**Background**

Parcel depots sort small parcels on a raised deck with chutes beside the lanes. Our dealers want a low, battery-driven tilt-tray sorting robot: it takes one parcel at a loading station, drives to a chute and tips it in sideways. The dealers install the fleets and service them on site.

**Goals**

- Carry 5 kg, in cartons up to 380 x 330 mm, with the centre of mass up to 50 mm off the tray's middle.
- Drive at 2.5 m/s and accelerate at 1.5 m/s².
- Tip the tray at least 60° within 1 s, with its lip outside the robot's side.
- Run 4 hours on a charge and recharge within 10 minutes.
- Let a dealer change tyres and battery with hand tools.

**Constraints**

- 3,000 robots a year.
- At most 420 mm wide and 230 mm high with the tray level. It turns on the spot within a 560 mm circle, because lanes follow a 600 mm grid.
- At most 16 kg; one person lifts it by its body.
- Floor panels meet with steps up to 2 mm, and have hollows and crests up to 1.5 mm over the robot's length.
- Position comes from 60 mm square codes on the floor.
- 24 V system. Existing docks give 27 V and 50 A. Their head enters an 82 x 42 mm opening centred 65 mm above the floor, and grips a 6 mm thick contact blade, plus above and minus below.
- Dry halls with cardboard dust, -10 to 55 °C.
- The deck is fenced. A lost radio link, a hung controller or a lost supply must stop the robot within 2 m from full speed.
- We have an assembly hall, a machine shop and a test deck. Regular suppliers cover castings, extrusions, sheet metal, plastics, rubber, turned and milled parts, springs, gears, electronics, harnesses and surface treatment.

The designer's answer:

**Keeping the tyres loaded**

I size everything for the heaviest case allowed: 16 kg of robot and 5 kg of parcel. Accelerating 21 kg at 1.5 m/s² takes 32 N, or 0.6 N m at each of two wheels of 38 mm radius. At 2.5 m/s they turn at 628 rpm.

Turning on the spot in a small circle puts the two driven wheels at mid-length. The body is 381 mm wide and 492 mm long, with corners of 125 mm radius, and sweeps a circle of about 502 mm. But with the axle there, the weight also sits over it, so a single castor would let the robot tip when it brakes. I need castors at both ends, and four rigid supports don't suit this floor: a 1.5 mm hollow would lift both tyres off it.

Sprung drive units would follow the floor. They need guides and springs, and their grip doesn't grow with the parcel. I choose levers instead. Both drives and the front castor form a bogie that rocks on a cross pivot 35.5 mm ahead of the axle. The chassis rests on that pivot and on the rear castor. Going forward, with the chassis weight centred over the axle, the tyres carry 181/216.5 x 127.5/163 = 65 % of it, as long as the bogie is free to rock. That is about 134 N loaded, so 32 N of thrust asks for a friction of only 0.24.

Rubber stops leave 2.5 mm under the plate in front and 1.5 mm behind. By the levers, that follows a 3 mm hollow and a 2 mm crest.

The bogie is a 30 x 15 mm aluminium beam with two 10 mm plate arms to the castor. A milled bracket at each end holds a gearmotor and the wheel's own shaft in two sealed 6001 bearings. Hung directly on the gearmotor, the wheel would put every knock on the gearbox's bearings; here the nearest bearing is 11 mm from the wheel's middle. The 80 W motors with 6:1 gears give 1.1 N m and 667 rpm. They are 100 mm long, which leaves 50 mm between their tails for the 40 mm wide floor camera. The castors turn at about 1,200 rpm at full speed, so they too get sealed ball bearings.

**Tipping over the side from inside the body**

A hinge under the tray's middle would need the least torque, but half the tray would have to swing down through the body. I put the hinge 155 mm off centre and 75 mm up, inside the shell. Two gooseneck arms reach the tray through narrow slots in the deck. At 70° the lip stands about 60 mm outside the body.

A parcel 50 mm off centre asks 5 x 9.81 x 0.205 = 10.1 N m, and the tray with its arms about 1.7 more. A gearmotor on the hinge line would be simplest, but one 125 mm long has no room there between the wheel and the front corner. So it lies near the middle and turns a 27 mm crank, whose rod pulls a 45 mm lever under the arms.

With the tray level, the crank is close to dead centre and the linkage multiplies torque 4.2 times: 7 N m becomes 29. At its weakest, near 25°, it still gives 1.6 times, or 11 N m, while a flat parcel and the tray then ask about 8.5. The margin is thinnest near 15°, with about 12 N m against 10. The crank needs 146° for the full tilt, which takes 0.5 s at 50 rpm.

The lift puts about 320 N in the rod. The crank is therefore a fork, held by the gearbox on one side and by a small bearing on a fixed trunnion on the other. Rubber stops catch it past both ends. The level tray lies on four rubber buffers, so I fit no brake.

The arms must stand ahead of the wheel, so the tray's middle is 94 mm behind theirs. An aluminium carrier plate under the floor ties them together. I still estimate that the discharge edge sinks 8 mm under an off-centre 5 kg. The tray's floor passes the shell's shoulder by 11 mm empty, which leaves 3 mm. The bevelled shoulder and the skirt that runs out on that side are there to win this room.

**Plate, shells and processes**

A moulded body could carry the modules itself, but it would creep at 55 °C and let the drives wander. One 3 mm steel plate carries them all. Aluminium of the same thickness would sag three times as much. I estimate 1.1 mm for steel at the front bogie stops when loaded, so aluminium would use up the 2.5 mm gap.

The plate, tilt frame and hangers are laser cut and bent. Holes that set alignment are reamed afterwards. The beam, brackets and crank are milled; the wheel shafts, hinge pin and hubs are turned. Tyres are moulded over ridged hubs.

At 3,000 a year, moulds suit the two PC-ABS shells and the ABS tray. They need draft, ribs thinner than the wall and cored screw towers. The tray's five ramps miss this: they are 3 mm thick at the top and more at the root, on a 3 mm wall, and must be thinned or cored. Walls round the wheel houses keep most tyre dust off the boards.

**Six-minute charging and a stop without power**

Ordinary lithium-ion packs take half an hour or more. I buy a lithium titanate pack of 24 V and 5 Ah: 50 A fills it in about 6 minutes, and 120 Wh lasts 4.3 hours at the 28 W average I budget. Two 10 mm² leads run from the port's contact strips to a keyed plug in the pack.

Three equal servo boards, a power board and a controller stand on the plate. If the radio heartbeat, the controller's pulse or the supply fails, a release line drops and each servo board shorts its motor's phases. The wheels' leads slide through bushings in the plate as the bogie rocks; all other leads stay with the chassis. Every lead to a board, except the antenna's, ends in a keyed plug.

**Building it and getting back in**

The bogie, tilt unit and port are built aside and bolted to the plate. The lower shell comes up from below, then the battery and wheels go in. The upper shell drops over the arms, and the carrier and tray close the stack. A wheel comes off with one screw, with the shells on. The battery needs the tray, carrier and upper shell off: sixteen screws, then four for its straps.

**Against the brief**

- Payload: the torque for a steady lift is met, with the margins above; the loaded tray's room over the shoulder is to be tested.
- Carton size: to be tested. The largest carton doesn't lie on the tray's floor; it rests on the rim, 17 to 19 mm higher.
- Speed: 2.65 m/s at the motor's rated speed and 24 V; to be tested on a nearly empty pack, whose voltage is lower. Acceleration: met, 0.6 of 1.1 N m.
- Tilt: the angle is met, 70° with the lip outside. The 1 s isn't shown: 0.5 s at 50 rpm leaves out the ramps and the torque that speeds up tray and parcel. Both must be worked out against the gearmotor's peak torque, then timed with 5 kg.
- Size: met, 381 mm wide, 201 mm high, 502 mm circle.
- Mass: the target for the design is 12 kg, but my tally of the pieces is nearer 14 kg without cables. Both are under 16; to be weighed. Lifting by the shell is to be tested.
- Floor: 2 mm steps are within the bogie's travel, but crossing them at speed is to be tested. So are hollows and crests: plate sag cuts the 3 mm hollow to about 1.7, and crests have 2 mm, against 1.5 asked.
- Floor codes: missed off the line and at speed. The camera's funnel opens an 86 mm view, and a code's diagonal is 85 mm, so a robot off its line sees only part of one; 1 mm is enough. Even on the line, a whole code stays in view for only 1.6 mm, or 0.6 ms at 2.5 m/s, which asks for over 1,500 pictures a second. Before release, funnel, lens and picture rate must be matched so that the view takes in the diagonal plus twice the robot's sideways stray and its travel between two pictures, which have to be worked out; the 50 mm between the motors' tails limits how far the funnel can widen.
- Run time: to be tested, since 4.3 hours is a thin margin on a budgeted 28 W. Charging: met at 50 A, with the dock's taper to be tested. The port's blade matches the dock, but the rails at the blade's sides stand up to 1.3 mm proud of it. With a mouth of just 82 x 42 mm, draft would narrow the port to 81.2 x 41.2 mm at its back, and the shells' opening in front to 81.8 mm at its foot. The mouth is therefore 83 x 43 mm. That leaves 82.2 x 42.2 mm at the port's back and 82.8 mm at the shells' foot, so the 82 x 42 mm asked is met all the way in. The dock's entry, rails included, is to be tested.
- Stopping: I estimate 1.5 m; to be tested.
- Temperature and dust: to be tested.
- Service: met with hand tools, though the battery is slow to reach.

The weakest spot is the 3 mm between loaded tray and shoulder. The flush stop button is for handling only; the fence carries the emergency stops.

The model doesn't yet have the two changes needed before release: it still has the camera funnel with the 86 mm view and the thick ramps.

design.py (build123d, millimetres) builds the pieces and their assembly, and ends with product, the parts list, where each made piece names the folder of its shop programs. Its other words: bodies: what moves as one, the first standing still; joins: how the copies of a body hold; joints: a tree, each at 0 in the pose drawn; lifted: off the floor for this move; flexible: thin and springy; stops: copies that meet at the end of a range; loops: pins that close a linkage; rolls: how it runs on the floor; cables: drawn only; order: each copy with the way it comes from, and how far; show: about six seconds of the product at work; along: threaded on before the wire is fixed; carries: the load of its use; yearly: how many are made in a year; spec: the ratings, loads, sizes and flows of such a product; drives: what moves each axis; tools: tool points with their payload. Part 1 of 3:

FILE: design.py
"""Tilt-tray parcel sorting robot. The axle lies along x, the tray tips toward +x, the charging port is at the rear (-y)."""
import functools
import math

from build123d import *


# ---------------------------------------------------------------- body
WIDTH, LENGTH = 381, 492
CORNER_R, END_R = 125, 290  # plan: straight sides, round corners, bowed ends
BELLY_Z, SEAM_Z, DECK_Z = 9, 75, 131
WALL, DRAFT = 2.5, 2
SHOULDER, SHOULDER_R, BELLY_R = 11, 9, 8
FLUTE_EDGE_R, ARCH_EDGE_R = 2, 3  # blends where flutes and wheel arches meet the skin
SEAM_GAP, LIP_H, LIP_T, LIP_PLAY = 0.6, 2.4, 1.1, 0.2  # the lower shell's lip stands in a rebate of the upper
FLUTE_W, FLUTE_IN, FLUTE_FLOOR = 12, 11.5, 3  # screw flutes: width, screw axis from the skin, floor
FLUTE_Y, FLUTE_ANGLE = 69, 56
ARCH_W, ARCH_Z, ARCH_R = 88, 84, 26
WELL_X = 158  # inner wall of the wheel well
NOSE_ROOM = 3  # round each drive bracket's nose, which rises and falls with the bogie
HOUSE_T, HOUSE_DRAFT, APRON_Z = 1.6, 0.55, 50  # the upper shell's wall round each wheel, at the seam; the foot of its apron
PORT_W, PORT_H, PORT_Z = 83, 43, 65  # at the mouth; the draft leaves the dock's 82 x 42 free at the back
SLOT_X, SLOT_W = (-38, 160), 13
BUFFER_X, BUFFER_Y = 60, 202
BUFFER_D, BUFFER_TIP_D, BUFFER_H, BUFFER_STUD = 15, 12.6, 15, 13
LAMP_XS, LAMP_Y = (0, 24), 197
BUTTON_X, BUTTON_Y, BUTTON_D, BUTTON_DEPTH = 25, 218, 12, 18  # power on the right, stop on the left
RIB_T, RIB_H = 1.4, 7
TOWER_D, TOWER_WEB_T = 10, 2.2  # hollow towers, tied to the wall by webs
INSERT_D, INSERT_HOLE_D, INSERT_L, INSERT_FLANGE_D, INSERT_FLANGE = 6.3, 5.6, 8, 7.1, 0.8  # flanged M4 heat-set inserts
TOWER_X, TOWER_Y, TOWER_HOLE_D = 112, 182, 5  # the plate's holes take up the moulding's scatter

# ---------------------------------------------------------------- tray
TRAY_Z, TRAY_WALL, RIM_LAND, TRAY_BLEND_R = DECK_Z + BUFFER_H, 3, 0.8, 12
# underside of the dish: height, half width, half length, corner radius, end radius
TRAY_ROWS = [(0, 152, 214, 58, 196), (9, 170, 225, 64, 204), (22, 185, 237, 70, 212), (40, 197, 246, 78, 220), (60, 206, 253, 86, 228)]
TRAY_RIM = [(0, 55), (28, 52), (56, 44), (100, 29), (140, 21), (185, 20), (240, 20), (300, 20)]  # x, height of the rim
SKIRT_IN, SKIRT_T, SKIRT_H, SKIRT_NOTCH = 1, 1.8, 5, 26
RUN_OUT_X, RUN_OUT_ANGLE = 148, 12  # skirt and ribs run out on the discharge side, so that the loaded tray tips clear of the shell's shoulder
RAMP_X, RAMP_PITCH, RAMP_COUNT, RAMP_T = (124, 177), 60, 5, 3
TRAY_SCREW_XS, TRAY_BOSS_D = (62, -18), 13
LIMITER_D, LIMITER_SINK_D, LIMITER_TIGHT = 9, 8.4, 0.05  # knurled sleeves that bear the tray screws' preload
TRAY_RIB_XS, TRAY_RIB_YS = (-105, -48, 0, 105), (-150, -75, 0, 94, 160)
CARRIER = [(-40, 141), (-40, -130), (75, -130), (75, 141)]  # corners of the plate under the tray's floor
CARRIER_WINDOWS, CARRIER_SCREW_XS = [((20, 94), 60, 36), ((0, -60), 36, 100)], (42, 0)

# ---------------------------------------------------------------- chassis plate
PLATE_Z, PLATE_T = 61, 3
PLATE_TOP = PLATE_Z + PLATE_T
PLATE_X, PLATE_YS, PLATE_CUTS = 152, (-196, 220), ((40, 44), (52, 66))  # half width, rear and front edge, their cut corners
PLATE_BAY_X, PLATE_BAY_YS = 110, (50, 138)  # the bay in which the tilt arms swing
GROMMETS, GROMMET_D = [(56, -53), (-56, -53)], 20
STEEL_T = 2  # battery straps; all bends have one thickness as their inside radius
CLEAR = {3: 3.4, 4: 4.5, 5: 5.5, 6: 6.6}  # ISO 273, medium
CLINCH = {3: (4.2, 6.3, 1.5), 4: (5.4, 7.9, 2), 5: (6.4, 8.7, 2)}  # self-clinching nuts: shank, body, height
LEAD_IN, SUNK_HEAD_D, SUNK = 0.5, 11.2, 0.3  # the head of ISO 10642 M5, and how far it lies under the carrier's face
SINK_D, LIMITER_L = SUNK_HEAD_D + 2 * SUNK, SKIRT_H + TRAY_WALL - (SUNK_HEAD_D - LIMITER_SINK_D) / 2

# ---------------------------------------------------------------- drive wheels; _X from the middle of the robot
TYRE_D, TYRE_W, TYRE_X, TYRE_R = 76, 24, 162, 3
AXLE_Z = TYRE_D / 2
HUB_D, HUB_RIDGE_D, HUB_RIDGE_W = 54, 62, 14
PEG_D, PEG_L, PEG_COUNT = 5, 4, 6  # the tyre flows into holes in the ridge, which carry its torque
HUB_POCKET_D, HUB_POCKET, HUB_DISH_D, HUB_DISH = 42, 10, 48, 2
CAP_D, CAP_T = 22, 2
MOTOR_X, MOTOR_FRAME, PILOT_D, PILOT_L = 125, 42, 25, 2  # 42 mm frame gearmotor face
DRIVE_L, DRIVE_GEAR_L, DRIVE_BOLTS, DRIVE_SHAFT_D, DRIVE_SHAFT_L, DRIVE_KEY_W = 100, 28, 35, 8, 17, 3
BRACKET_W, BRACKET_H, BRACKET_T = 44, MOTOR_FRAME, 24
NOSE_D, NOSE_END, SEAT_START = 36, 46, 21
PILOT_BORE = PILOT_D + 0.3  # the gearmotor centres itself by its shaft in the wheel shaft's socket before its screws are tightened
BRACKET_SCREWS = [(10, 6.5), (-10, 17.5)]  # in its front face: above the axle, and outward from the gearmotor
BRACKET_DOWELS, DOWEL_D, DOWEL_L, DOWEL_SLIP_D = [(-y, z) for y, z in BRACKET_SCREWS], 4, 8, 4.1
TAP_DEPTH, TAP_ROOM = 11, 3  # blind M4 and M5 holes
DRILL_DEPTH = TAP_DEPTH + TAP_ROOM
BEARING_BORE, BEARING_D, BEARING_W, BEARING_RING_D = 12, 28, 8, 17.1  # 6001-2RS
SPACER_D, SPACER_L = 16, 5
CIRCLIP_D, CIRCLIP_T, CIRCLIP_SLOT = 29.4, 1.2, 1.3  # DIN 472
CIRCLIP_START = SEAT_START + 2 * BEARING_W + SPACER_L + 0.2
SOCKET_D, SOCKET_L, SOCKET_DEPTH = 16, 18, 15
JOURNAL_L = TYRE_X + TYRE_W - HUB_DISH - 0.5 - MOTOR_X - SEAT_START
KEY_W, KEY_L, KEY_SHAFT, KEY_HUB = 4, 10, 2.5, 1.8  # DIN 6885 on a shaft of 12
KEY_AT = JOURNAL_L - 1.5 - KEY_L / 2
TOP_SPEED = 2500  # mm a second

# ---------------------------------------------------------------- tilt: a crank and push rod swing two gooseneck arms
HINGE_X, HINGE_Z, TILT_RANGE, TILT_STOP = 155, 75, 70, 71
ARM_YS, ARM_T = (60, 128), 10
TILT_Y, ARM_SPAN = sum(ARM_YS) / 2, ARM_YS[1] - ARM_YS[0] + ARM_T
ARM_BEAM, ARM_NECK, ARM_TIP, ARM_HEAD = (-4, 15), (-102, -82), -183, 16  # from the hinge: beam heights, neck, tip; depth of the head
ARM_HUB_R, ARM_EYE_R, ARM_BENDS = 12, 9, (32, 14, 10)
LEVER_L, LEVER_ANGLE = 45, -80
CRANK_X, CRANK_Z, CRANK_R, ROD_L = 15, 90, 27, 133.5
CRANK_T, CRANK_HUB_R, CRANK_EYE_R, CRANK_TAIL_L, CRANK_TAIL_R = 31, 13, 8, 22, 5
FORK_CHEEK, FORK_W, FORK_FLOOR = 6, 13.6, 10  # the crank's fork: outer cheek, slot, the slot's floor from the axis
FORK_LAND, FORK_LAND_R, FORK_BLEND_R, CRANK_PIN_L = 2.2, 5, 31.5, 20  # lands in the fork that guide the rod end's ball
OUTBOARD_BORE, OUTBOARD_D, OUTBOARD_W, OUTBOARD_RING_D, OUTBOARD_RELIEF_D = 10, 19, 5, 12.9, 17  # 6800-2RS in the crank's outer cheek
OUTBOARD_SEAT_D = OUTBOARD_D - 0.02  # N7
TRUNNION_D, TRUNNION_FLANGE_D, TRUNNION_FLANGE, TRUNNION_PITCH, TRUNNION_FLOAT = 12.5, 38, 4, 28, 0.5  # it carries that bearing
STOP_H, STOP_STUD = 10, 10  # rubber stops of crank and bogie
CRANK_STOPS = [(-4, TILT_Y), (40, TILT_Y - 12.5)]  # under the crank's tail past full tilt, and under its inner cheek past level
TILT_L, TILT_GEAR_L, TILT_BOLT_CIRCLE, TILT_SHAFT_D, TILT_SHAFT_L = 125, 53, 35, 12, 20
PIN_D, PIN_PLAY, PIN_L, PIN_GROOVE_D, ECLIP_T = 8, 0.04, 86, 6, 0.7  # DIN 6799 grooves
BUSH_D, BUSH_L, BUSH_FLANGE_D, BUSH_FLANGE = 10, 10, 15, 1
END_PLAY = 0.5
PIN_GROOVE_AT = ARM_SPAN / 2 + END_PLAY
FRAME_W, FRAME_T = ARM_SPAN - 2 * (ARM_T + BUSH_FLANGE + END_PLAY), 3
FRAME_XS, FRAME_WALL_X, FRAME_WALL_H, FRAME_EAR_H = (-12, 128), 56, 49, 22  # web; the end of the cheeks' full height, that height, their height at the hinge
FRAME_SCREWS = [(x, TILT_Y + y) for x in (-4, 58, 102) for y in (-16, 16)]
SCREW_ACCESS_D, PIN_ACCESS_D = 8.5, 11  # holes in the front cheek for the gearbox's screws and the crank pin
ROD_SLOT_X, ROD_SLOT_W = 60, 16
BALL_D, BALL_W, ROD_D, ROD_END_L, ROD_STUD_L = 12.7, 9, 6, 30, 92  # ISO 12240-4 rod ends M6
LINK_SPACER_D, LINK_SPACER_BORE, LEVER_SPACER_D, LEVER_SPACER_NOSE, NOSE_LEAD_IN = 10, 6.2, 15, 5, 0.3
SPIGOT_D, SPIGOT_L, SPIGOT_TIGHT, LEVER_BOLT_L = 10, 9, 0.04, 90  # the spacers are pressed into the arms
LEVER_SPACER_L = (ARM_SPAN - 2 * ARM_T - BALL_W) / 2
MAGNET_D, MAGNET_T, MAGNET_AT = 6, 3, (-58, 5)
SENSOR_AT, SENSOR_PITCH = (HINGE_X + MAGNET_AT[0], 149), 14

# ---------------------------------------------------------------- castors
CASTOR_Y, REAR_CASTOR_Y, CASTOR_HOLE_D = 178, -166, 82
CASTOR_D, CASTOR_W, CASTOR_TRAIL, CASTOR_HUB, CASTOR_AXLE = 40, 16, 15, 20, 5
CASTOR_PLATE, CASTOR_BOLTS, CASTOR_T, CASTOR_RACE_D, CASTOR_RACE_H = 50, 38, 2, 32, 8
CASTOR_WINDOW_W, CASTOR_WINDOW_YS, CASTOR_STUD_D, CASTOR_STUD_L = 58, (130, 208), 4, 12

# ---------------------------------------------------------------- bogie
# Both drives and the front castor rock as one on a pivot just ahead of the axle, and the chassis rests on that pivot and on the rear castor.
# The levers keep two thirds of the weight on the tyres, whatever the floor, the castors' height or the tyres' wear.
BEAM_Y, BEAM_T, BEAM_H, BEAM_L = 28, 15, 30, 2 * (MOTOR_X + BRACKET_T)  # its rear face, its section, its length
BOGIE_Y, BEAM_SCREW_L, BEAM_TAP_DEPTH = BEAM_Y + BEAM_T / 2, 25, 13
PIVOT_D, PIVOT_L, PIVOT_IN, PIVOT_END_PLAY = 6, 20, 15.5, 0.3  # ISO 8734 pins, pressed into the beam's ends
PIVOT_SEAT_D = PIVOT_D - 0.03  # undersize reamer
PIVOT_BUSH_D, PIVOT_BUSH_L, PIVOT_FLANGE_D = 8, 4, 12
HANGER_X, HANGER_W, HANGER_FOOT = BEAM_L / 2 + PIVOT_END_PLAY + BUSH_FLANGE, 20, 59
HANGER_SCREW_XS, HANGER_DOWEL_XS = (128, 108), (138, 98)
BOGIE_ARM_X, BOGIE_ARM_PITCH, GROOVE_W, GROOVE_DEPTH = CASTOR_BOLTS / 2, 20, ARM_T + 0.2, 1.5  # each arm stands in a groove of the beam, on two screws
BOGIE_NECK, BOGIE_CHIN_Z, BOGIE_TIP, BOGIE_HEAD, BOGIE_BENDS = (133, 147), 34, 204, 10, (5.5, 12)  # the arms rise through the plate and lie on the castor
BOGIE_STOP_YS, BOGIE_STOP_GAPS = (120, -38), (2.5, 1.5)  # rubber stops on the arms and on the brackets' tails, and their room under the plate
BOGIE_STOP_ZS = [PLATE_Z - gap - STOP_H for gap in BOGIE_STOP_GAPS]
BOGIE_RANGE = [round(math.degrees(gap / (BOGIE_Y - y)), 2) for y, gap in zip(BOGIE_STOP_YS, BOGIE_STOP_GAPS)]
TAIL_END, TAIL_H, TAIL_BLEND_R = BOGIE_STOP_YS[1] - 8, 2 * (BOGIE_STOP_ZS[1] - AXLE_Z), 8.5

# ---------------------------------------------------------------- charging port
PORT_BACK_Y, PORT_BACK_T = PLATE_YS[0] - 3 * PLATE_T, 3
PORT_EAR_X, PORT_EAR_Z, PORT_TAB_W = 56, 79, 20
TONGUE_W, TONGUE_T, TONGUE_NOSE, NOSE_ANGLE, RAIL_W, RAIL_H = 68, 3, 6, 20, 4, 8.6  # the rails at the tongue's sides grip the strips' edges
CONTACT_W, CONTACT_L, CONTACT_T, CONTACT_TAB_W, CONTACT_TAB_H, CONTACT_ROOT = 64, 23, 1.5, 18, 17, 2
STUD_X, STUD_Z, STUD_ROOM_D, LUG_ANGLE = 21, 12.5, 10.5, 30  # the two terminal screws, from the middle of the port

# ---------------------------------------------------------------- battery, camera, boards
BATTERY_AT, BATTERY = (-5, -120), (250, 100, 46)
STRAP_X, STRAP_W, STRAP_FOOT, STRAP_GROOVE = 88, 20, 19, 2
STRAP_SPAN = BATTERY[1] - 2 * STRAP_GROOVE + 1
STRAP_HOLE_Y = STRAP_SPAN / 2 + 12
STRAP_SCREWS = [(BATTERY_AT[0] + sx * STRAP_X, BATTERY_AT[1] + sy * STRAP_HOLE_Y) for sx in (1, -1) for sy in (1, -1)]
PAD_L, PAD_T, PAD_R, PAD_SQUEEZE = 88, 5, 3, 1.4  # EPDM foam
CAMERA, CAMERA_SCREW_Y, CAMERA_PEG_X, CAMERA_PEG_D = (40, 44, 22), 16, 14, 3
CHARGE_PLUG, CHARGE_PLUG_Y, CHARGE_PLUG_IN, CHARGE_POLES = (48, 16, 35), 15, 15, 16  # keyed two-pole 50 A plug in the pack's end
LENS_L, LENS_GAP = 5, 2.5  # a wider gap would bring the ring light's reflection into view
WINDOW_D, WINDOW_T, WINDOW_HOLE_D, WINDOW_Z = 42, 2, 34, PLATE_Z - CAMERA[2] - LENS_L - LENS_GAP
SHROUD_MOUTH_D, SHROUD_NECK_Z, SHROUD_T = 66, 17, 2  # the camera sees a circle of 86 on the floor
POST_RS, POST_ANGLE, POST_GAP = (22.6, 28), 48, 1  # when the belly is pushed up, four posts meet the camera's body with the window still 1.5 off the lens
GASKET_D, GASKET_T, GASKET_SEAT = 44, 5, 2  # EPDM foam on a raised seat, squeezed 30 %
ANTENNA_AT, CLIP_Z = (-115, 172), 4.7
BOARD, BOARD_R, BOARD_HOLES, STANDOFF_L = (66, 78, 1.6), 2, (56, 70), 12
BOARD_Z = PLATE_Z + STANDOFF_L
BOARDS = {"Servo board-1": (117, 0), "Servo board-2": (-117, 0), "Servo board-3": (-47, 0), "Power board-1": (-117, 81), "Controller board-1": (-47, 81)}
# keyed plugs in their sockets: name as sold, length, width, mated height
PLUGS = {"XT60": ("AMASS XT60 2-pole 60 A", 15.6, 8.2, 22), "VH3": ("JST VH 3-pole 10 A", 11.8, 8.5, 16.5), "VH4": ("JST VH 4-pole 10 A", 15.8, 8.5, 16.5),
         **{f"PH{n}": (f"JST PH {n}-pole 2 A", 2 * n + 1.9, 4.5, 8) for n in (2, 3, 8)},
         **{f"XH{n}": (f"JST XH {n}-pole 3 A", 2.5 * n + 2.4, 5.8, 9.8) for n in (2, 3, 4, 5)}}
HEAVY_PINS = {"XT60": (2, 7.2, 4.5), "VH3": (3, 3.96, 1.7), "VH4": (4, 3.96, 1.7)}  # count, pitch, hole
FUSE_AT, FUSE_PEG_D = (-9, -16.5), 2.4  # the main fuse's holder on the power board
# sockets of each board: plug, x, y, turn
SOCKETS = {
    "Servo board": {"J1": ("VH3", -26, 25, 90), "J2": ("VH4", -8, -33, 0), "J3": ("PH8", 28.5, -12, 90), "J4": ("XH3", 12, 34, 0)},
    "Power board": {"J1": ("XT60", -13, -32, 0), "J2": ("VH3", 26, -22, 90), "J3": ("VH3", 26, -8.5, 90), "J4": ("VH3", 26, 5, 90),
                    "J5": ("XH5", 10, 34, 0), "J6": ("XH2", -28.5, 16.5, 90), "J7": ("PH2", 28.5, 22, 90)},
    "Controller board": {"J1": ("XH5", -28, 16, 90), "J2": ("XH3", 28, -18, 90), "J3": ("XH3", -28, -20, 90), "J4": ("XH3", 12, -34, 0), "J5": ("XH4", -8, -34, 0),
                         "J6": ("PH3", 11, 34, 0), "J7": ("XH2", -2, 34, 0), "J8": ("XH2", -13, 34, 0), "J9": ("XH3", -28, -3, 90)},
}


# ================================================================ outlines and places
def tan(degrees):
    return math.tan(math.radians(degrees))


def polar(radius, degrees, about=(0, 0)):
    return about[0] + radius * math.cos(math.radians(degrees)), about[1] + radius * math.sin(math.radians(degrees))


def corners(x, y):
    return [(sx * x, sy * y) for sy in (1, -1) for sx in (1, -1)]


def corner_centre(half_w, half_l, corner_r, end_r):
    x = half_w - corner_r
    return x, half_l - end_r + math.sqrt((end_r - corner_r) ** 2 - x**2)


def plan(z, inset=0.0, sizes=(WIDTH / 2, LENGTH / 2, CORNER_R, END_R)):
    """The plan of body or tray at height z: two straight sides, four corners, two bowed ends."""
    half_w, half_l, corner_r, end_r = (size - inset for size in sizes)
    centre = corner_centre(half_w, half_l, corner_r, end_r)
    turn = math.degrees(math.acos(centre[0] / (end_r - corner_r)))
    arc = [polar(corner_r, turn * k / 2, centre) for k in range(3)]
    edges = []
    for s in (1, -1):
        right, left = [(s * x, s * y, z) for x, y in arc], [(-s * x, s * y, z) for x, y in arc[::-1]]
        edges += [Edge.make_line((s * half_w, -s * centre[1], z), right[0]), Edge.make_three_point_arc(*right),
                  Edge.make_three_point_arc(right[2], (0, s * half_l, z), left[0]), Edge.make_three_point_arc(*left)]
    return Face(Wire(edges))


def flute_places():
    """x, y and outward direction of the eight screws that join the shells."""
    corner = polar(CORNER_R - FLUTE_IN, FLUTE_ANGLE, corner_centre(WIDTH / 2, LENGTH / 2, CORNER_R, END_R))
    quarter = [(WIDTH / 2 - FLUTE_IN, FLUTE_Y, 0), (*corner, FLUTE_ANGLE)]
    return [(sx * x, sy * y, sy * (a if sx > 0 else 180 - a)) for sx, sy in corners(1, 1) for x, y, a in quarter]


FLUTES = flute_places()
BUFFERS, TOWERS, BUTTONS = corners(BUFFER_X, BUFFER_Y), corners(TOWER_X, TOWER_Y), corners(BUTTON_X, BUTTON_Y)[:2]
TRAY_SCREWS, CARRIER_SCREWS = ([(x, y) for y in ARM_YS for x in xs] for xs in (TRAY_SCREW_XS, CARRIER_SCREW_XS))
UP, DOWN = (Align.CENTER, Align.CENTER, Align.MIN), (Align.CENTER, Align.CENTER, Align.MAX)


def rib(a, b, z, height, root=RIB_T, draft=0.6):
    """A drafted rib from a to b, rooted at z; a negative height hangs down."""
    run = Vector(*b) - Vector(*a)
    across = Vector(-run.Y, run.X).normalized()
    tip = root - 2 * abs(height) * tan(draft)
    section = [Vector(*a, z + h) + across * w for w, h in ((-root / 2, 0), (root / 2, 0), (tip / 2, height), (-tip / 2, height))]
    return Solid.extrude(Face(Wire.make_polygon(section)), run)


# ================================================================ shells
@functools.cache
def upper_form(inset):
    """The upper shell as a solid, inset from its skin, with the bevelled shoulder."""
    with BuildPart() as form:
        extrude(plan(SEAM_Z, inset), DECK_Z - SEAM_Z - inset, taper=DRAFT)
        chamfer(form.edges().group_by(Axis.Z)[-1], SHOULDER - 0.6 * inset)
        fillet([e for e in form.edges() if e.bounding_box().size.Z < 0.01 and e.center().Z > SEAM_Z + 1], SHOULDER_R - inset)
    return form.part


@functools.cache
def flute_forms(grow):
    """The eight flutes from their floors up; with grow, the walls behind them."""
    z = SEAM_Z + (SEAM_GAP if grow else FLUTE_FLOOR)
    with BuildPart() as form:
        with BuildSketch(Plane.XY.offset(z)):
            with Locations([Location(polar(15, a, (x, y)), a) for x, y, a in FLUTES]):
                SlotCenterToCenter(30, FLUTE_W + 2 * grow)
        extrude(amount=DECK_Z + 1 - z, taper=-1)
    return form.part


def creases(part, angle=30):
    """The edges of a solid at which its faces don't run on smoothly."""
    meeting = {}
    for face in part.faces():
        for edge in face.edges():
            meeting.setdefault(edge, []).append(face.normal_at(edge @ 0.5))
    return [edge for edge, normals in meeting.items() if normals[0].get_angle(normals[-1]) > angle]


@functools.cache
def upper_skin():
    """The upper shell as a solid, with its flutes blended in."""
    with BuildPart() as form:
        add(upper_form(0))
        add(flute_forms(0), mode=Mode.SUBTRACT)
        fillet([e for e in creases(form.part) if e.center().Z > SEAM_Z + FLUTE_FLOOR + 1], FLUTE_EDGE_R)
    return form.part


@functools.cache
def port_form():
    """The opening of the charging port; its sides lean away from the seam."""
    with BuildPart() as form:
        with BuildSketch(Plane.XZ.offset(LENGTH / 2 - 12)) as opening:
            side = [(PORT_W / 2 + 1 - abs(z - SEAM_Z) * tan(DRAFT), z) for z in (PORT_Z - PORT_H / 2, SEAM_Z, PORT_Z + PORT_H / 2)]
            Polygon(*side, *[(-x, z) for x, z in side[::-1]], align=None)
            fillet([v for v in opening.vertices() if abs(v.Y - SEAM_Z) > 1], 2)
        extrude(amount=20)
    return form.part


def nose_notch(inset=0.0):
    """The notch in a wheel well's wall, into which the drive bracket's nose drops."""
    with BuildSketch(Plane.YZ.offset(WELL_X - 8)) as notch:
        with Locations((0, AXLE_Z - NOSE_D / 2 - NOSE_ROOM)):
            Trapezoid(NOSE_D + 10 - 2 * inset, 60, 87, rotation=180, align=(Align.CENTER, Align.MAX))
        fillet(notch.vertices().group_by(Axis.Y)[0], NOSE_D / 2)
    return notch.sketch


def wheel_houses():
    """Walls that carry the wheel wells on up to the deck; their aprons close the notches over the brackets' noses."""
    foot, height = SEAM_Z + SEAM_GAP, DECK_Z - APRON_Z
    tip = HOUSE_T / 2 - (foot - APRON_Z) * tan(HOUSE_DRAFT)
    with BuildPart() as bounds:
        add(upper_form(WALL / 2))
        split(bisect_by=Plane.XY.offset(foot))
        extrude(nose_notch(SEAM_GAP), 12)
        with Locations(Location((0, 0, AXLE_Z), (0, 90, 0))):
            Cylinder(NOSE_D / 2 + NOSE_ROOM, WIDTH, mode=Mode.SUBTRACT)
    with BuildPart() as houses:
        for side, mode in ((1, Mode.ADD), (-1, Mode.SUBTRACT)):
            with BuildSketch(Plane.XY.offset(APRON_Z)):
                with Locations((WELL_X + 29, 0)):
                    RectangleRounded(60 + 2 * side * tip, ARCH_W + 1 + 2 * side * tip, 4 + side * tip)
            extrude(amount=height, taper=-side * HOUSE_DRAFT, mode=mode)
        add(bounds.part, mode=Mode.INTERSECT)
        mirror(about=Plane.YZ)
    return houses.part


@functools.cache
def make_upper_shell():
    under = DECK_Z - WALL
    with BuildPart() as room:
        add(upper_form(WALL))
        add(flute_forms(WALL), mode=Mode.SUBTRACT)
    with BuildPart() as rebate:
        extrude(plan(SEAM_Z, WALL - LIP_T - LIP_PLAY), LIP_H + 0.4, taper=DRAFT)
        add(flute_forms(WALL), mode=Mode.SUBTRACT)
    with BuildPart() as ribs:  # they carry the buffers to the walls and stiffen the deck
        for y in (-150, -50, 30, 152):
            add(rib((-WIDTH / 2, y), (WIDTH / 2, y), under + 0.5, -RIB_H))
        for x in (-BUFFER_X - 11, BUFFER_X + 11):
            add(rib((x, -LENGTH / 2), (x, 30), under + 0.5, -RIB_H))
            add(rib((x, 152), (x, LENGTH / 2), under + 0.5, -RIB_H))
        add(upper_form(WALL / 2), mode=Mode.INTERSECT)
    with BuildPart() as shell:
        add(upper_skin())
        add(room.part, mode=Mode.SUBTRACT)
        add(rebate.part, mode=Mode.SUBTRACT)
        split(bisect_by=Plane.XY.offset(SEAM_Z + SEAM_GAP))
        add(ribs.part)
        with BuildSketch(Plane.YZ):  # crowns of the wheel arches
            RectangleRounded(ARCH_W, 2 * ARCH_Z, ARCH_R)
        extrude(amount=WIDTH, both=True, mode=Mode.SUBTRACT)
        add(wheel_houses())
        add(port_form(), mode=Mode.SUBTRACT)
        with BuildSketch(Plane.XY.offset(under - 1)):  # arm slots, buffer studs, lamps, buttons
            with Locations([(sum(SLOT_X) / 2, y) for y in ARM_YS]):
                RectangleRounded(SLOT_X[1] - SLOT_X[0], SLOT_W, 3)
            with Locations(BUFFERS):
                Circle(2.35)
            with Locations([(x, LAMP_Y) for x in LAMP_XS]):
                Circle(4.2)
            with Locations(BUTTONS):
                Circle(BUTTON_D / 2 + 0.2)
        extrude(amount=WALL + 2, taper=DRAFT, mode=Mode.SUBTRACT)
        with Locations([(x, y, SEAM_Z) for x, y, _ in FLUTES]):
            Cone(2.6, 2.5, FLUTE_FLOOR + 1, align=UP, mode=Mode.SUBTRACT)
    return shell.part


@functools.cache
def lower_form(inset):
    """The lower shell as a solid, inset from its skin, less the two wheel wells."""
    with BuildPart() as form:
        extrude(-plan(SEAM_Z, inset), SEAM_Z - BELLY_Z - inset, taper=DRAFT)
        fillet(form.edges().group_by(Axis.Z)[0], BELLY_R - inset)
        with BuildSketch(Plane.XY):
            with Locations((WELL_X + 29, 0), (-WELL_X - 29, 0)):
                RectangleRounded(60 + 2 * inset, ARCH_W + 1 + 2 * inset, 4 + inset)
        extrude(amount=SEAM_Z + 1, taper=1, mode=Mode.SUBTRACT)
    return form.part


def tower_tops():
    return [(x, y, SEAM_Z + SEAM_GAP) for x, y, _ in FLUTES] + [(x, y, PLATE_Z) for x, y in TOWERS]


@functools.cache
def tower_hollows():
    """The towers are cored from below, up to the holes for their inserts."""
    with BuildPart() as form:
        for x, y, top in tower_tops():
            with Locations((x, y, BELLY_Z - 1)):
                Cone(3.7, 3.1, top - INSERT_L - 1 - BELLY_Z, align=UP)
    return form.part


@functools.cache
def wheel_haunches():
    """The round corners of the wheel arches, just under the seam."""
    with BuildPart() as haunches:
        with BuildSketch(Plane.YZ.offset(WELL_X - 1.5)):
            with Locations((0, SEAM_Z)):
                Rectangle(ARCH_W + 1, SEAM_Z - ARCH_Z + ARCH_R, align=(Align.CENTER, Align.MAX))
            RectangleRounded(ARCH_W, 2 * ARCH_Z, ARCH_R, mode=Mode.SUBTRACT)
        extrude(amount=40)
        mirror(about=Plane.YZ)
        extrude(-plan(SEAM_Z), SEAM_Z, taper=DRAFT, mode=Mode.INTERSECT)
    return haunches.part


@functools.cache
def lower_skin():
    """The lower shell as a solid, with the edges of its wheel arches blended."""
    with BuildPart() as form:
        add([lower_form(0), wheel_haunches()])
        fillet([e for e in creases(form.part) if e.center().Z < SEAM_Z - 1 and abs(e.center().X) > WIDTH / 2 - BELLY_R], ARCH_EDGE_R)
    return form.part


@functools.cache
def shroud_form(wall):
    """The funnel in the belly through which the camera looks; with a wall, its shape inside the shell."""
    neck = WINDOW_D / 2 + 0.3 + wall
    with BuildPart() as form:
        with BuildSketch(Plane.XZ):
            Polygon((0, BELLY_Z), (SHROUD_MOUTH_D / 2 + 2 * wall, BELLY_Z), (neck + 0.3, SHROUD_NECK_Z + 0.6 * wall), (neck, WINDOW_Z + wall), (0, WINDOW_Z + wall), align=None)
        revolve(axis=Axis.Z)
    return form.part


@functools.cache
def make_lower_shell():
    floor = BELLY_Z + WALL
    with BuildPart() as inside:
        for x, y, top in tower_tops():
            with Locations((x, y, BELLY_Z)):
                Cone(TOWER_D / 2 + 0.8, TOWER_D / 2, top - BELLY_Z, align=UP)
        for x, y, a in FLUTES:
            add(rib((x, y), polar(FLUTE_IN, a, (x, y)), BELLY_Z, SEAM_Z - BELLY_Z - 12, root=TOWER_WEB_T))
        for x, y in TOWERS:  # a knock goes from the wall through these webs to the chassis
            for end in ((1.6 * x, y), (x, 1.3 * y)):
                add(rib((x, y), end, BELLY_Z, PLATE_Z - BELLY_Z - 1, root=TOWER_WEB_T))
        for s in (1, -1):
            add(rib((-WELL_X, s * 37), (WELL_X, s * 37), floor - 0.5, 9))
            add(rib((-WIDTH / 2, s * 105), (WIDTH / 2, s * 105), floor - 0.5, 4.5))
            add(rib((s * TOWER_X, -TOWER_Y), (s * TOWER_X, TOWER_Y), floor - 0.5, 3))
            for a in (POST_ANGLE, 180 - POST_ANGLE):  # posts under the camera's corners
                add(rib(*(polar(r, s * a) for r in POST_RS), BELLY_Z, PLATE_Z - CAMERA[2] - POST_GAP - BELLY_Z, root=TOWER_WEB_T))
    with BuildPart() as bounds:
        add(lower_form(WALL / 2))
        extrude(plan(SEAM_Z - 1, WALL), 4)
    with BuildPart() as lip:
        extrude(plan(SEAM_Z, WALL - LIP_T), LIP_H, taper=DRAFT)
        extrude(plan(SEAM_Z, WALL), LIP_H, mode=Mode.SUBTRACT)
        with Locations([Location((x, y, SEAM_Z), a) for x, y, a in FLUTES]):
            Box(40, FLUTE_W + 2 * WALL + 3, 10, mode=Mode.SUBTRACT)
        with Locations((0, 0, SEAM_Z)):
            Box(WIDTH, 2 * FLUTE_Y, 10, mode=Mode.SUBTRACT)
        with Locations((0, -LENGTH / 2, SEAM_Z)):
            Box(PORT_W + 12, 40, 10, mode=Mode.SUBTRACT)
    with BuildPart() as shell:
        add(lower_skin())
        add(lower_form(WALL), mode=Mode.SUBTRACT)
        add((inside.part & bounds.part).solids())
        add([lip.part, shroud_form(SHROUD_T)])
        add([tower_hollows(), shroud_form(0)], mode=Mode.SUBTRACT)
        with Locations(tower_tops()):
            Cylinder(INSERT_HOLE_D / 2, INSERT_L + 3, align=DOWN, mode=Mode.SUBTRACT)
            Cylinder(INSERT_FLANGE_D / 2 + 0.05, INSERT_FLANGE, align=DOWN, mode=Mode.SUBTRACT)
        add(port_form(), mode=Mode.SUBTRACT)
        notch = extrude(nose_notch(), 12, mode=Mode.SUBTRACT)
        mirror(notch, Plane.YZ, mode=Mode.SUBTRACT)
        with Locations((0, CASTOR_Y, BELLY_Z - 1), (0, REAR_CASTOR_Y, BELLY_Z - 1)):
            Cone(CASTOR_HOLE_D / 2, CASTOR_HOLE_D / 2 + 0.2, WALL + 2, align=UP, mode=Mode.SUBTRACT)
        with Locations((0, 0, WINDOW_Z + SHROUD_T)):  # the gasket's seat
            Cone(GASKET_D / 2 + 0.5, GASKET_D / 2 + 0.4, GASKET_SEAT, align=UP)
        with Locations((0, 0, WINDOW_Z)):  # the window is glued under this ledge
            Cone(WINDOW_HOLE_D / 2, WINDOW_HOLE_D / 2 + 0.1, SHROUD_T + GASKET_SEAT, align=UP, mode=Mode.SUBTRACT)
    return shell.part


# ================================================================ tray
@functools.cache
def dish_form(wall):
    """The dish as a solid up to its highest row; with a wall, the room in it."""
    sections = []
    for k, (height, *sizes) in enumerate(TRAY_ROWS):
        below, above = TRAY_ROWS[max(k - 1, 0)], TRAY_ROWS[min(k + 1, len(TRAY_ROWS) - 1)]
        slope = math.atan2(above[0] - below[0], (above[1] - below[1] + above[2] - below[2]) / 2)
        rise = wall * math.cos(slope) if k else wall
        sections.append(plan(TRAY_Z + height + rise, wall * (math.sin(slope) if k else math.tan(slope / 2)), sizes).outer_wire())
    form = Solid.make_loft(sections)
    return form.fillet(TRAY_BLEND_R, form.faces().sort_by(Axis.Z)[0].edges()) if wall == TRAY_WALL else form


@functools.cache
def above_rim():
    """All that lies above the tray's rim, which is low along the sides and rises in a wave at each end."""
    with BuildPart() as form:
        with BuildSketch(Plane.XZ):
            with BuildLine():
                wave = Spline([(-x, TRAY_Z + h) for x, h in TRAY_RIM[:0:-1]] + [(x, TRAY_Z + h) for x, h in TRAY_RIM], tangents=[(1, 0), (1, 0)])
                Polyline(wave @ 1, wave @ 1 + (0, 80), wave @ 0 + (0, 80), wave @ 0)
            make_face()
        extrude(amount=320, both=True)
    return form.part


@functools.cache
def dish_outside():
    """The dish up to its rim, whose feather edge is taken back to an upright land."""
    with BuildPart() as dish:
        add(dish_form(0))
        add(above_rim(), mode=Mode.SUBTRACT)
        half_rim = Wire([e for e in dish.faces().sort_by(Axis.Z)[-1].edges() if e.bounding_box().size.Y > 1])
        points = [Vector(p.X, p.Y) * s for s in (1, -1) for p in half_rim.positions([k / 60 for k in range(60)])]
        with BuildSketch(Plane.XY.offset(TRAY_Z - 1)):
            with BuildLine():
                Spline([p - p.normalized() * RIM_LAND for p in points], periodic=True)
            make_face()
        extrude(amount=TRAY_ROWS[-1][0], dir=(0, 0, 1), mode=Mode.INTERSECT)
    return dish.part


@functools.cache
def tray_underside():
    """Skirt, ribs and screw bosses under the tray's floor."""
    floor = TRAY_ROWS[0][1:]
    with BuildPart() as ribs:
        for x in TRAY_RIB_XS:
            add(rib((x, -LENGTH / 2), (x, LENGTH / 2), TRAY_Z + 0.5, -SKIRT_H - 0.5, root=SKIRT_T))
        for y in TRAY_RIB_YS:
            add(rib((-WIDTH / 2, y), (WIDTH / 2, y), TRAY_Z + 0.5, -SKIRT_H - 0.5, root=SKIRT_T))
        extrude(plan(TRAY_Z - 10, SKIRT_IN + SKIRT_T / 2, floor), 20, mode=Mode.INTERSECT)
        with BuildSketch(Plane.XY.offset(TRAY_Z - SKIRT_H)):  # room for the carrier
            Polygon(*CARRIER, align=None)
            offset(amount=1.5)
        extrude(amount=SKIRT_H + 1, taper=DRAFT, mode=Mode.SUBTRACT)
    with BuildPart() as under:
        extrude(-plan(TRAY_Z + 0.5, SKIRT_IN, floor), SKIRT_H + 0.5, taper=DRAFT)
        extrude(plan(TRAY_Z - SKIRT_H, SKIRT_IN + SKIRT_T, floor), SKIRT_H + 1, taper=DRAFT, mode=Mode.SUBTRACT)
        with BuildSketch(Plane.XY.offset(TRAY_Z - SKIRT_H)):  # the skirt is notched over the buffers
            with Locations(BUFFERS):
                Rectangle(SKIRT_NOTCH, 30)
        extrude(amount=SKIRT_H + 1, taper=3, mode=Mode.SUBTRACT)
        add(ribs.part)
        split(bisect_by=Plane(Location((RUN_OUT_X, 0, TRAY_Z), (0, -RUN_OUT_ANGLE, 0))))
        with Locations([(x, y, TRAY_Z - SKIRT_H) for x, y in TRAY_SCREWS]):
            Cone(TRAY_BOSS_D / 2, TRAY_BOSS_D / 2 + 0.2, SKIRT_H + 0.5, align=UP)
    return under.part


@functools.cache
def tray_ramps():
    """Ramps that lead the parcel over the discharge lip."""
    ramps = []
    for k in range(RAMP_COUNT):
        y = (k - (RAMP_COUNT - 1) / 2) * RAMP_PITCH
        start, end = Vector(RAMP_X[0], y, TRAY_Z + TRAY_WALL - 0.5), Vector(RAMP_X[1], y, TRAY_Z + TRAY_RIM[-1][1] - 3.5)
        section = [start + (0, w, h) for w, h in ((-RAMP_T / 2, 0), (RAMP_T / 2, 0), (RAMP_T / 2 + 0.4, -14), (-RAMP_T / 2 - 0.4, -14))]
        ramps.append((Solid.extrude(Face(Wire.make_polygon(section)), end - start) & dish_form(TRAY_WALL / 2)).solid())
    return ramps


@functools.cache
def tray_holes():
    """Four seats for the sleeves, countersunk for the rims of the screws' heads."""
    r = (LIMITER_D - LIMITER_TIGHT) / 2
    sunk = SUNK_HEAD_D / 2 - r
    with BuildPart() as holes:
        with Locations([(x, y, TRAY_Z + TRAY_WALL - sunk) for x, y in TRAY_SCREWS]):
            Cone(r, r + 2, 2, align=UP)
            Cylinder(r, SKIRT_H + TRAY_WALL - sunk, align=DOWN)
    return holes.part


@functools.cache
def make_tray():
    with BuildPart() as tray:
        add(dish_outside())
        add(dish_form(TRAY_WALL), mode=Mode.SUBTRACT)
        add(tray_underside())
        add(tray_ramps())
        add(tray_holes(), mode=Mode.SUBTRACT)
    return tray.part


def make_tray_sleeve():  # the screw's head seats in it and clamps it to the arm, metal on metal
    with BuildPart() as limiter:
        Cylinder(LIMITER_D / 2, LIMITER_L, align=UP)
        chamfer(limiter.edges().sort_by(Axis.Z)[0], LEAD_IN)
        with Locations((0, 0, LIMITER_L)):
            CounterSinkHole(CLEAR[5] / 2, LIMITER_SINK_D / 2, counter_sink_angle=90)
    return limiter.part


def make_tray_carrier():  # it ties the arms together and bears the tray once that has left its buffers
    with BuildPart() as carrier:
        with BuildSketch() as flat:
            Polygon(*CARRIER, align=None)
            fillet(flat.vertices(), 8)
            for centre, width, length in CARRIER_WINDOWS:
                with Locations(centre):
                    RectangleRounded(width, length, 10, mode=Mode.SUBTRACT)
            with Locations(TRAY_SCREWS):  # the tray's bosses pass through to the arms
                Circle(TRAY_BOSS_D / 2 + 0.7, mode=Mode.SUBTRACT)
        extrude(amount=SKIRT_H)
        with Locations([(x, y, SKIRT_H) for x, y in CARRIER_SCREWS]):
            CounterSinkHole(CLEAR[5] / 2, SINK_D / 2, counter_sink_angle=90)
    return carrier.part


# ================================================================ chassis plate
def bent(points, thickness):
    """The section of a bent strip along a line of points, its middle; bends have one thickness as their inside radius."""
    middle = Wire.make_polygon(points, close=False)
    middle = middle.fillet_2d(1.5 * thickness, [v for v in middle.vertices() if any(math.dist((v.X, v.Y), p) < 1e-6 for p in points[1:-1])])
    sides = [middle.offset_2d(thickness / 2, side=side, closed=False) for side in (Side.LEFT, Side.RIGHT)]
    ends = [Edge.make_line(*(middle @ t + (middle % t).cross(Vector(0, 0, s * thickness / 2)) for s in (1, -1))) for t in (0, 1)]
    return Face(Wire.combine([*sides[0].edges(), *sides[1].edges(), *ends], 1e-4)[0])


def channel(width, height, thickness):
    """The section of a steel channel that stands on its web."""
    half = (width - thickness) / 2
    return bent([(-half, height), (-half, thickness / 2), (half, thickness / 2), (half, height)], thickness)


def blind_tap(d, pitch, depth=TAP_DEPTH):
    """A blind tapped hole down from z = 0, with the drilled room under it."""
    r, floor = (d - pitch) / 2, -depth - TAP_ROOM
    section = [(0, 0), (d / 2, 0), (d / 2, -depth), (r, -depth), (r, floor), (0, floor - r * tan(31))]
    return Solid.revolve(Face(Wire.make_polygon([(x, 0, z) for x, z in section])), 360, Axis.Z)


def around(centre, offsets):
    return [(centre[0] + x, centre[1] + y) for x, y in offsets]


HANGER_SCREWS, HANGER_DOWELS = ([(s * x, BOGIE_Y) for s in (1, -1) for x in xs] for xs in (HANGER_SCREW_XS, HANGER_DOWEL_XS))
STANDOFFS = [p for at in BOARDS.values() for p in around(at, corners(BOARD_HOLES[0] / 2, BOARD_HOLES[1] / 2))]
CASTOR_SCREWS = corners(CASTOR_BOLTS / 2, CASTOR_BOLTS / 2)
REAR_CASTOR_SCREWS, FRONT_CASTOR_SCREWS = around((0, REAR_CASTOR_Y), CASTOR_SCREWS), around((0, CASTOR_Y), CASTOR_SCREWS)
SENSOR_SCREWS = around(SENSOR_AT, [(SENSOR_PITCH / 2, 0), (-SENSOR_PITCH / 2, 0)])
CAMERA_SCREWS, CAMERA_PEGS = [(0, CAMERA_SCREW_Y), (0, -CAMERA_SCREW_Y)], [(CAMERA_PEG_X, 5), (-CAMERA_PEG_X, 5)]


def make_chassis_plate():
    (rear, front), (rear_cut, front_cut) = PLATE_YS, PLATE_CUTS
    slot = TILT_Y - ROD_SLOT_W / 2, TILT_Y + ROD_SLOT_W / 2
    holes = [(CLEAR[5], HANGER_SCREWS), (DOWEL_SLIP_D, HANGER_DOWELS), (TOWER_HOLE_D, TOWERS), (CLEAR[3], CAMERA_SCREWS), (CAMERA_PEG_D + 0.2, CAMERA_PEGS),
             (CLEAR[6], CRANK_STOPS), (GROMMET_D, GROMMETS), (CLINCH[3][0], STANDOFFS + SENSOR_SCREWS),
             (CASTOR_STUD_D, REAR_CASTOR_SCREWS), (CLINCH[4][0], STRAP_SCREWS), (CLINCH[5][0], FRAME_SCREWS)]
    with BuildPart() as plate:
        with BuildSketch() as flat:
            side = [(PLATE_X - rear_cut[0], rear), (PLATE_X, rear + rear_cut[1]), (PLATE_X, front - front_cut[1]), (PLATE_X - front_cut[0], front)]
            bay = [(PLATE_X, PLATE_BAY_YS[0]), (PLATE_BAY_X, PLATE_BAY_YS[0]), (PLATE_BAY_X, slot[0]), (ROD_SLOT_X, slot[0]),
                   (ROD_SLOT_X, slot[1]), (PLATE_BAY_X, slot[1]), (PLATE_BAY_X, PLATE_BAY_YS[1]), (PLATE_X, PLATE_BAY_YS[1])]
            Polygon(*side[:2], *bay, *side[2:], *[(-x, y) for x, y in side[::-1]], align=None)
            fillet(flat.vertices(), 4)
            with Locations((0, sum(CASTOR_WINDOW_YS) / 2)):
                RectangleRounded(CASTOR_WINDOW_W, CASTOR_WINDOW_YS[1] - CASTOR_WINDOW_YS[0], 6, mode=Mode.SUBTRACT)
            for d, spots in holes:
                with Locations(spots):
                    Circle(d / 2, mode=Mode.SUBTRACT)
        extrude(amount=PLATE_T)
        for x in (PORT_EAR_X, -PORT_EAR_X):  # tabs for the charging port
            with BuildSketch(Plane.YZ.offset(x)):
                y = PORT_BACK_Y + PLATE_T / 2
                add(bent([(rear + 2, PLATE_T / 2), (y, PLATE_T / 2), (y, PORT_EAR_Z + 8 - PLATE_Z)], PLATE_T))
            extrude(amount=PORT_TAB_W / 2, both=True)
            with Locations(Location((x, PORT_BACK_Y, PORT_EAR_Z - PLATE_Z), (90, 0, 0))):
                Cylinder(CLINCH[4][0] / 2, 3 * PLATE_T, mode=Mode.SUBTRACT)
    return plate.part


# ================================================================ drive wheel; its pieces are built along z, which points outward
def bracket_outline():
    """The drive bracket along its axle: the face for the bogie's beam toward +x, the tail for a stop toward -x."""
    half = [(BEAM_Y, BEAM_H / 2), (BRACKET_W / 2, BRACKET_H / 2), (-BRACKET_W / 2, BRACKET_H / 2), (-BRACKET_W / 2, TAIL_H / 2), (TAIL_END, TAIL_H / 2)]
    with BuildSketch() as flat:
        Polygon(*half, *[(x, -y) for x, y in half[::-1]], align=None)
        fillet(flat.vertices().group_by(Axis.X)[1].sort_by(Axis.Y)[1:3], TAIL_BLEND_R)
        fillet(flat.vertices().group_by(Axis.X)[0], LEAD_IN)
    return flat.face()


def make_drive_bracket():  # the left one is the right one turned over
    with BuildPart() as bracket:
        extrude(bracket_outline(), BRACKET_T)
        Cylinder(NOSE_D / 2, NOSE_END, align=UP)
        Cylinder(PILOT_BORE / 2, NOSE_END, align=UP, mode=Mode.SUBTRACT)
        with Locations((0, 0, SEAT_START)):  # one seat for both bearings
            Cylinder(BEARING_D / 2, NOSE_END, align=UP, mode=Mode.SUBTRACT)
        mouths = bracket.edges().filter_by(GeomType.CIRCLE).filter_by(lambda e: e.radius > 10).group_by(Axis.Z)
        chamfer(mouths[0] + mouths[-1], LEAD_IN)
        with Locations((0, 0, CIRCLIP_START)):
            Cylinder(CIRCLIP_D / 2, CIRCLIP_SLOT, align=UP, mode=Mode.SUBTRACT)
        with GridLocations(DRIVE_BOLTS, DRIVE_BOLTS, 2, 2):
            Cylinder(CLEAR[4] / 2, BRACKET_T, align=UP, mode=Mode.SUBTRACT)
        with Locations([Location((BEAM_Y, y, z), (0, 90, 0)) for y, z in BRACKET_SCREWS]):
            add(blind_tap(5, 0.8, BEAM_TAP_DEPTH - GROOVE_DEPTH), mode=Mode.SUBTRACT)
        with Locations([Location((BEAM_Y, y, z), (0, 90, 0)) for y, z in BRACKET_DOWELS]):
            Cylinder(DOWEL_D / 2, DOWEL_L - PLATE_T + 1, align=DOWN, mode=Mode.SUBTRACT)
        with Locations(Location((BOGIE_STOP_YS[1], 0, BRACKET_T / 2), (90, 0, 0))):  # M4 from both sides
            Cylinder(2, TAIL_H, mode=Mode.SUBTRACT)
    return bracket.part


def make_wheel_shaft():  # z = 0 at the bearing shoulder
    with BuildPart() as shaft:
        Cylinder(SOCKET_D / 2, SOCKET_L, align=DOWN)
        Cylinder(BEARING_BORE / 2, JOURNAL_L, align=UP)
        with Locations((0, 0, -SOCKET_L)):
            Cylinder(DRIVE_SHAFT_D / 2, SOCKET_DEPTH, align=UP, mode=Mode.SUBTRACT)
        ends = shaft.edges().filter_by(GeomType.CIRCLE).group_by(Axis.Z)
        chamfer(ends[0] + ends[-1], LEAD_IN)
        with BuildSketch(Plane.YZ):  # the gearmotor's key slides into this slot
            with Locations((0, -SOCKET_L)):
                SlotOverall(2 * (SOCKET_DEPTH - 1), DRIVE_KEY_W, rotation=90)
        extrude(amount=SOCKET_D, mode=Mode.SUBTRACT)
        with BuildSketch(Plane.YZ.offset(BEARING_BORE / 2 - KEY_SHAFT)):
            with Locations((0, KEY_AT)):
                SlotOverall(KEY_L, KEY_W, rotation=90)
        extrude(amount=KEY_W, mode=Mode.SUBTRACT)
        with Locations((0, 0, JOURNAL_L)):
            add(blind_tap(4, 0.7), mode=Mode.SUBTRACT)
    return shaft.part


def sleeve(outer, bore, length, edge=0.0):
    with BuildPart() as part:
        Cylinder(outer / 2, length, align=UP)
        if edge:
            chamfer(part.edges().filter_by(GeomType.CIRCLE), edge)
        if bore:
            Cylinder(bore / 2, length, align=UP, mode=Mode.SUBTRACT)
    return part.part


def make_bearing_spacer():
    return sleeve(SPACER_D, BEARING_BORE + 0.2, SPACER_L)


def hub_rim():
    """The hub's rim as radius and z, with the ridge that holds the tyre sideways."""
    land, rise = (TYRE_W - HUB_RIDGE_W) / 2, (HUB_RIDGE_D - HUB_D) / 2
    return [(HUB_D / 2, 0), (HUB_D / 2, land), (HUB_D / 2 + rise, land), (HUB_D / 2 + rise, TYRE_W - land), (HUB_D / 2, TYRE_W - land), (HUB_D / 2, TYRE_W)]

def tyre_pegs():
    """What fills the holes drilled into the hub's ridge."""
    top, r = HUB_RIDGE_D / 2, PEG_D / 2
    with BuildPart() as peg:
        with BuildSketch(Plane.XY.offset(TYRE_W / 2)):
            Polygon((top + 1, 0), (top + 1, r), (top - PEG_L, r), (top - PEG_L - r * tan(31), 0), align=None)
        revolve(axis=Axis((0, 0, TYRE_W / 2), (1, 0, 0)))
    return PolarLocations(0, PEG_COUNT) * peg.part


def make_wheel_hub():
    bore, face = BEARING_BORE / 2, TYRE_W - HUB_DISH
    with BuildPart() as hub:
        with BuildSketch(Plane.XZ):
            Polygon(*hub_rim(), (HUB_DISH_D / 2, TYRE_W), (HUB_DISH_D / 2 - HUB_DISH, face), (bore, face), (bore, HUB_POCKET + LEAD_IN),
                    (bore + LEAD_IN, HUB_POCKET), (HUB_POCKET_D / 2, HUB_POCKET), (HUB_POCKET_D / 2, 0), align=None)
        revolve(axis=Axis.Z)
        Box(bore + KEY_HUB, KEY_W, TYRE_W, align=(Align.MIN, Align.CENTER, Align.MIN), mode=Mode.SUBTRACT)
        add(tyre_pegs(), mode=Mode.SUBTRACT)
    return hub.part


def make_tyre():
    with BuildPart() as tyre:
        with BuildSketch(Plane.XZ) as section:
            Polygon(*hub_rim()[::-1], (TYRE_D / 2, 0), (TYRE_D / 2, TYRE_W), align=None)
            fillet(section.vertices().group_by(Axis.X)[-1], TYRE_R)
        revolve(axis=Axis.Z)
        add(tyre_pegs())
    return tyre.part


def make_hub_cap():
    with BuildPart() as cap:
        add(sleeve(CAP_D, CLEAR[4], CAP_T))
        chamfer(cap.edges().group_by(Axis.Z)[-1].sort_by(SortBy.RADIUS)[-1], LEAD_IN)
    return cap.part


# ================================================================ tilt; flat pieces are built in x and y, which becomes up
def crank_angle(tilt):
    """The crank's angle from +x when the tray is tipped so far."""
    x, z = polar(LEVER_L, LEVER_ANGLE - tilt, (HINGE_X - CRANK_X, HINGE_Z - CRANK_Z))
    reach = math.hypot(x, z)
    return math.degrees(math.atan2(z, x) + math.acos((reach**2 + CRANK_R**2 - ROD_L**2) / (2 * reach * CRANK_R)))


CRANK_ANGLE = crank_angle(0)
CRANK_EYE = polar(CRANK_R, CRANK_ANGLE, (CRANK_X, CRANK_Z))
CRANK_FLANK = 270 - crank_angle(TILT_STOP)  # where the flank looks that lands flat on the stop, 14 degrees short of dead centre
SET_SCREW = Rot(0, 0, CRANK_FLANK) * Location((0, 0, CRANK_T - 6), (0, 90, 0))
TRUNNION_SCREWS = [(TRUNNION_PITCH / 2, 0), (-TRUNNION_PITCH / 2, 0)]
TRUNNION_L = (FRAME_W - FORK_W) / 2 - FORK_CHEEK


def make_tilt_arm():  # origin on the hinge
    top, (low, high), (back, throat) = TRAY_Z - SKIRT_H - HINGE_Z, ARM_BEAM, ARM_NECK
    eye = polar(LEVER_L, LEVER_ANGLE)
    flank = math.degrees(math.acos((ARM_HUB_R - ARM_EYE_R) / LEVER_L))
    with BuildPart() as arm:
        with BuildSketch() as flat:
            outline = [((0, -ARM_HUB_R), 0), ((0, ARM_HUB_R), 0), ((throat, high), ARM_BENDS[1]), ((throat, top), 2), ((ARM_TIP, top), 2),
                       ((ARM_TIP, top - ARM_HEAD + 5), 5), ((back, top - ARM_HEAD - 3), ARM_BENDS[2]), ((back, low), ARM_BENDS[0])]
            Polygon(*[p for p, _ in outline], align=None)
            for point, radius in outline[2:]:
                fillet(flat.vertices().sort_by_distance(point)[0], radius)
            Circle(ARM_HUB_R)
            with Locations(eye):  # the lever for the push rod
                Circle(ARM_EYE_R)
            Polygon(polar(ARM_HUB_R, LEVER_ANGLE - flank), polar(ARM_EYE_R, LEVER_ANGLE - flank, eye),
                    polar(ARM_EYE_R, LEVER_ANGLE + flank, eye), polar(ARM_HUB_R, LEVER_ANGLE + flank), align=None)
            fillet(flat.vertices().sort_by_distance((-ARM_HUB_R, -ARM_HUB_R))[0], ARM_BENDS[2])
            Circle(BUSH_D / 2, mode=Mode.SUBTRACT)
            with Locations(eye):
                Circle(SPIGOT_D / 2, mode=Mode.SUBTRACT)
            with Locations(MAGNET_AT):
                Circle(MAGNET_D / 2 + 0.1, mode=Mode.SUBTRACT)
        extrude(amount=ARM_T)
        blind, through = ([Location((x - HINGE_X, top, ARM_T / 2), (-90, 0, 0)) for x in xs] for xs in zip(TRAY_SCREW_XS, CARRIER_SCREW_XS))
        with Locations(blind):
            add(blind_tap(5, 0.8), mode=Mode.SUBTRACT)
        with Locations(through):
            Cylinder(2.5, ARM_HEAD, align=DOWN, mode=Mode.SUBTRACT)
    return arm.part


def make_tilt_frame():  # x as in the robot, y from the middle of the channel
    hinge, crank, eye = ((x, z - PLATE_TOP) for x, z in ((HINGE_X, HINGE_Z), (CRANK_X, CRANK_Z), CRANK_EYE))
    (start, web_end), end, bend = FRAME_XS, HINGE_X + FRAME_EAR_H / 2, 2 * FRAME_T
    rear = [(PILOT_D + 0.2, [crank]), (CLEAR[4], around(crank, TILT_BOLT_SPOTS))]
    front = [(TRUNNION_D + 2 * TRUNNION_FLOAT, [crank]), (4, around(crank, TRUNNION_SCREWS)), (SCREW_ACCESS_D, around(crank, TILT_BOLT_SPOTS)), (PIN_ACCESS_D, [eye])]
    with BuildPart() as frame:
        with BuildSketch(Plane.YZ.offset(start)):
            add(channel(FRAME_W, bend + 1, FRAME_T))
        extrude(amount=web_end - start)
        for offset_y, holes in ((FRAME_W / 2 - FRAME_T, rear), (-FRAME_W / 2, front)):
            with BuildSketch(Plane.XZ.offset(offset_y)) as cheek:
                Polygon((start, bend), (web_end + 4, bend), (web_end + 12, 0), (end, 0), (end, FRAME_EAR_H), (FRAME_WALL_X, FRAME_WALL_H), (start, FRAME_WALL_H), align=None)
                fillet([v for v in cheek.vertices() if abs(v.Y - bend) > 1], 6)
                for d, spots in [(PIN_D, [hinge]), *holes]:
                    with Locations(spots):
                        Circle(d / 2, mode=Mode.SUBTRACT)
            extrude(amount=FRAME_T)
        with BuildSketch():
            with Locations((web_end, 0)):
                RectangleRounded(2 * (web_end - ROD_SLOT_X), ROD_SLOT_W, 4)
            with Locations([(x, y - TILT_Y) for x, y in FRAME_SCREWS]):
                Circle(CLEAR[5] / 2)
            with Locations([(x, y - TILT_Y) for x, y in CRANK_STOPS]):  # M4 for the crank's stops
                Circle(2)
        extrude(amount=FRAME_T, mode=Mode.SUBTRACT)
    return frame.part


def crank_outline():
    """Hub, eye and tail of the crank, joined by their tangents."""
    tail = polar(CRANK_TAIL_L, CRANK_FLANK - 90, polar(CRANK_HUB_R - CRANK_TAIL_R, CRANK_FLANK))
    rounds = [((0, 0), CRANK_HUB_R), ((CRANK_R, 0), CRANK_EYE_R), (tail, CRANK_TAIL_R)]
    pairs = list(zip(rounds, rounds[1:] + rounds[:1]))
    flanks = [math.degrees(math.atan2(b[1] - a[1], b[0] - a[0]) - math.acos((ra - rb) / math.dist(a, b))) for (a, ra), (b, rb) in pairs]
    edges = []
    for ((a, ra), (b, rb)), before, flank in zip(pairs, flanks[-1:] + flanks, flanks):
        arc = [polar(ra, before + (flank - before) % 360 * k / 2, a) for k in range(3)]
        edges += [Edge.make_three_point_arc(*arc), Edge.make_line(arc[2], polar(rb, flank, b))]
    return Face(Wire(edges))


def fork_room():
    """The slot of the crank's fork beside its lands, which run out into the floor."""
    drop = FORK_BLEND_R - FORK_FLOOR
    run = math.sqrt((FORK_BLEND_R + FORK_LAND_R) ** 2 - drop**2)
    angle = math.degrees(math.atan2(drop, run))
    left, right = (polar(FORK_LAND_R, a, (CRANK_R, 0)) for a in (180 + angle, -angle))
    with BuildSketch() as room:
        with BuildLine():
            RadiusArc((CRANK_R - run, FORK_FLOOR), left, FORK_BLEND_R)
            RadiusArc(left, right, -FORK_LAND_R)
            RadiusArc(right, (CRANK_R + run, FORK_FLOOR), FORK_BLEND_R)
            Polyline((CRANK_R + run, FORK_FLOOR), (CRANK_R + run, -CRANK_R), (-CRANK_R, -CRANK_R), (-CRANK_R, FORK_FLOOR), (CRANK_R - run, FORK_FLOOR))
        make_face()
    return room.sketch
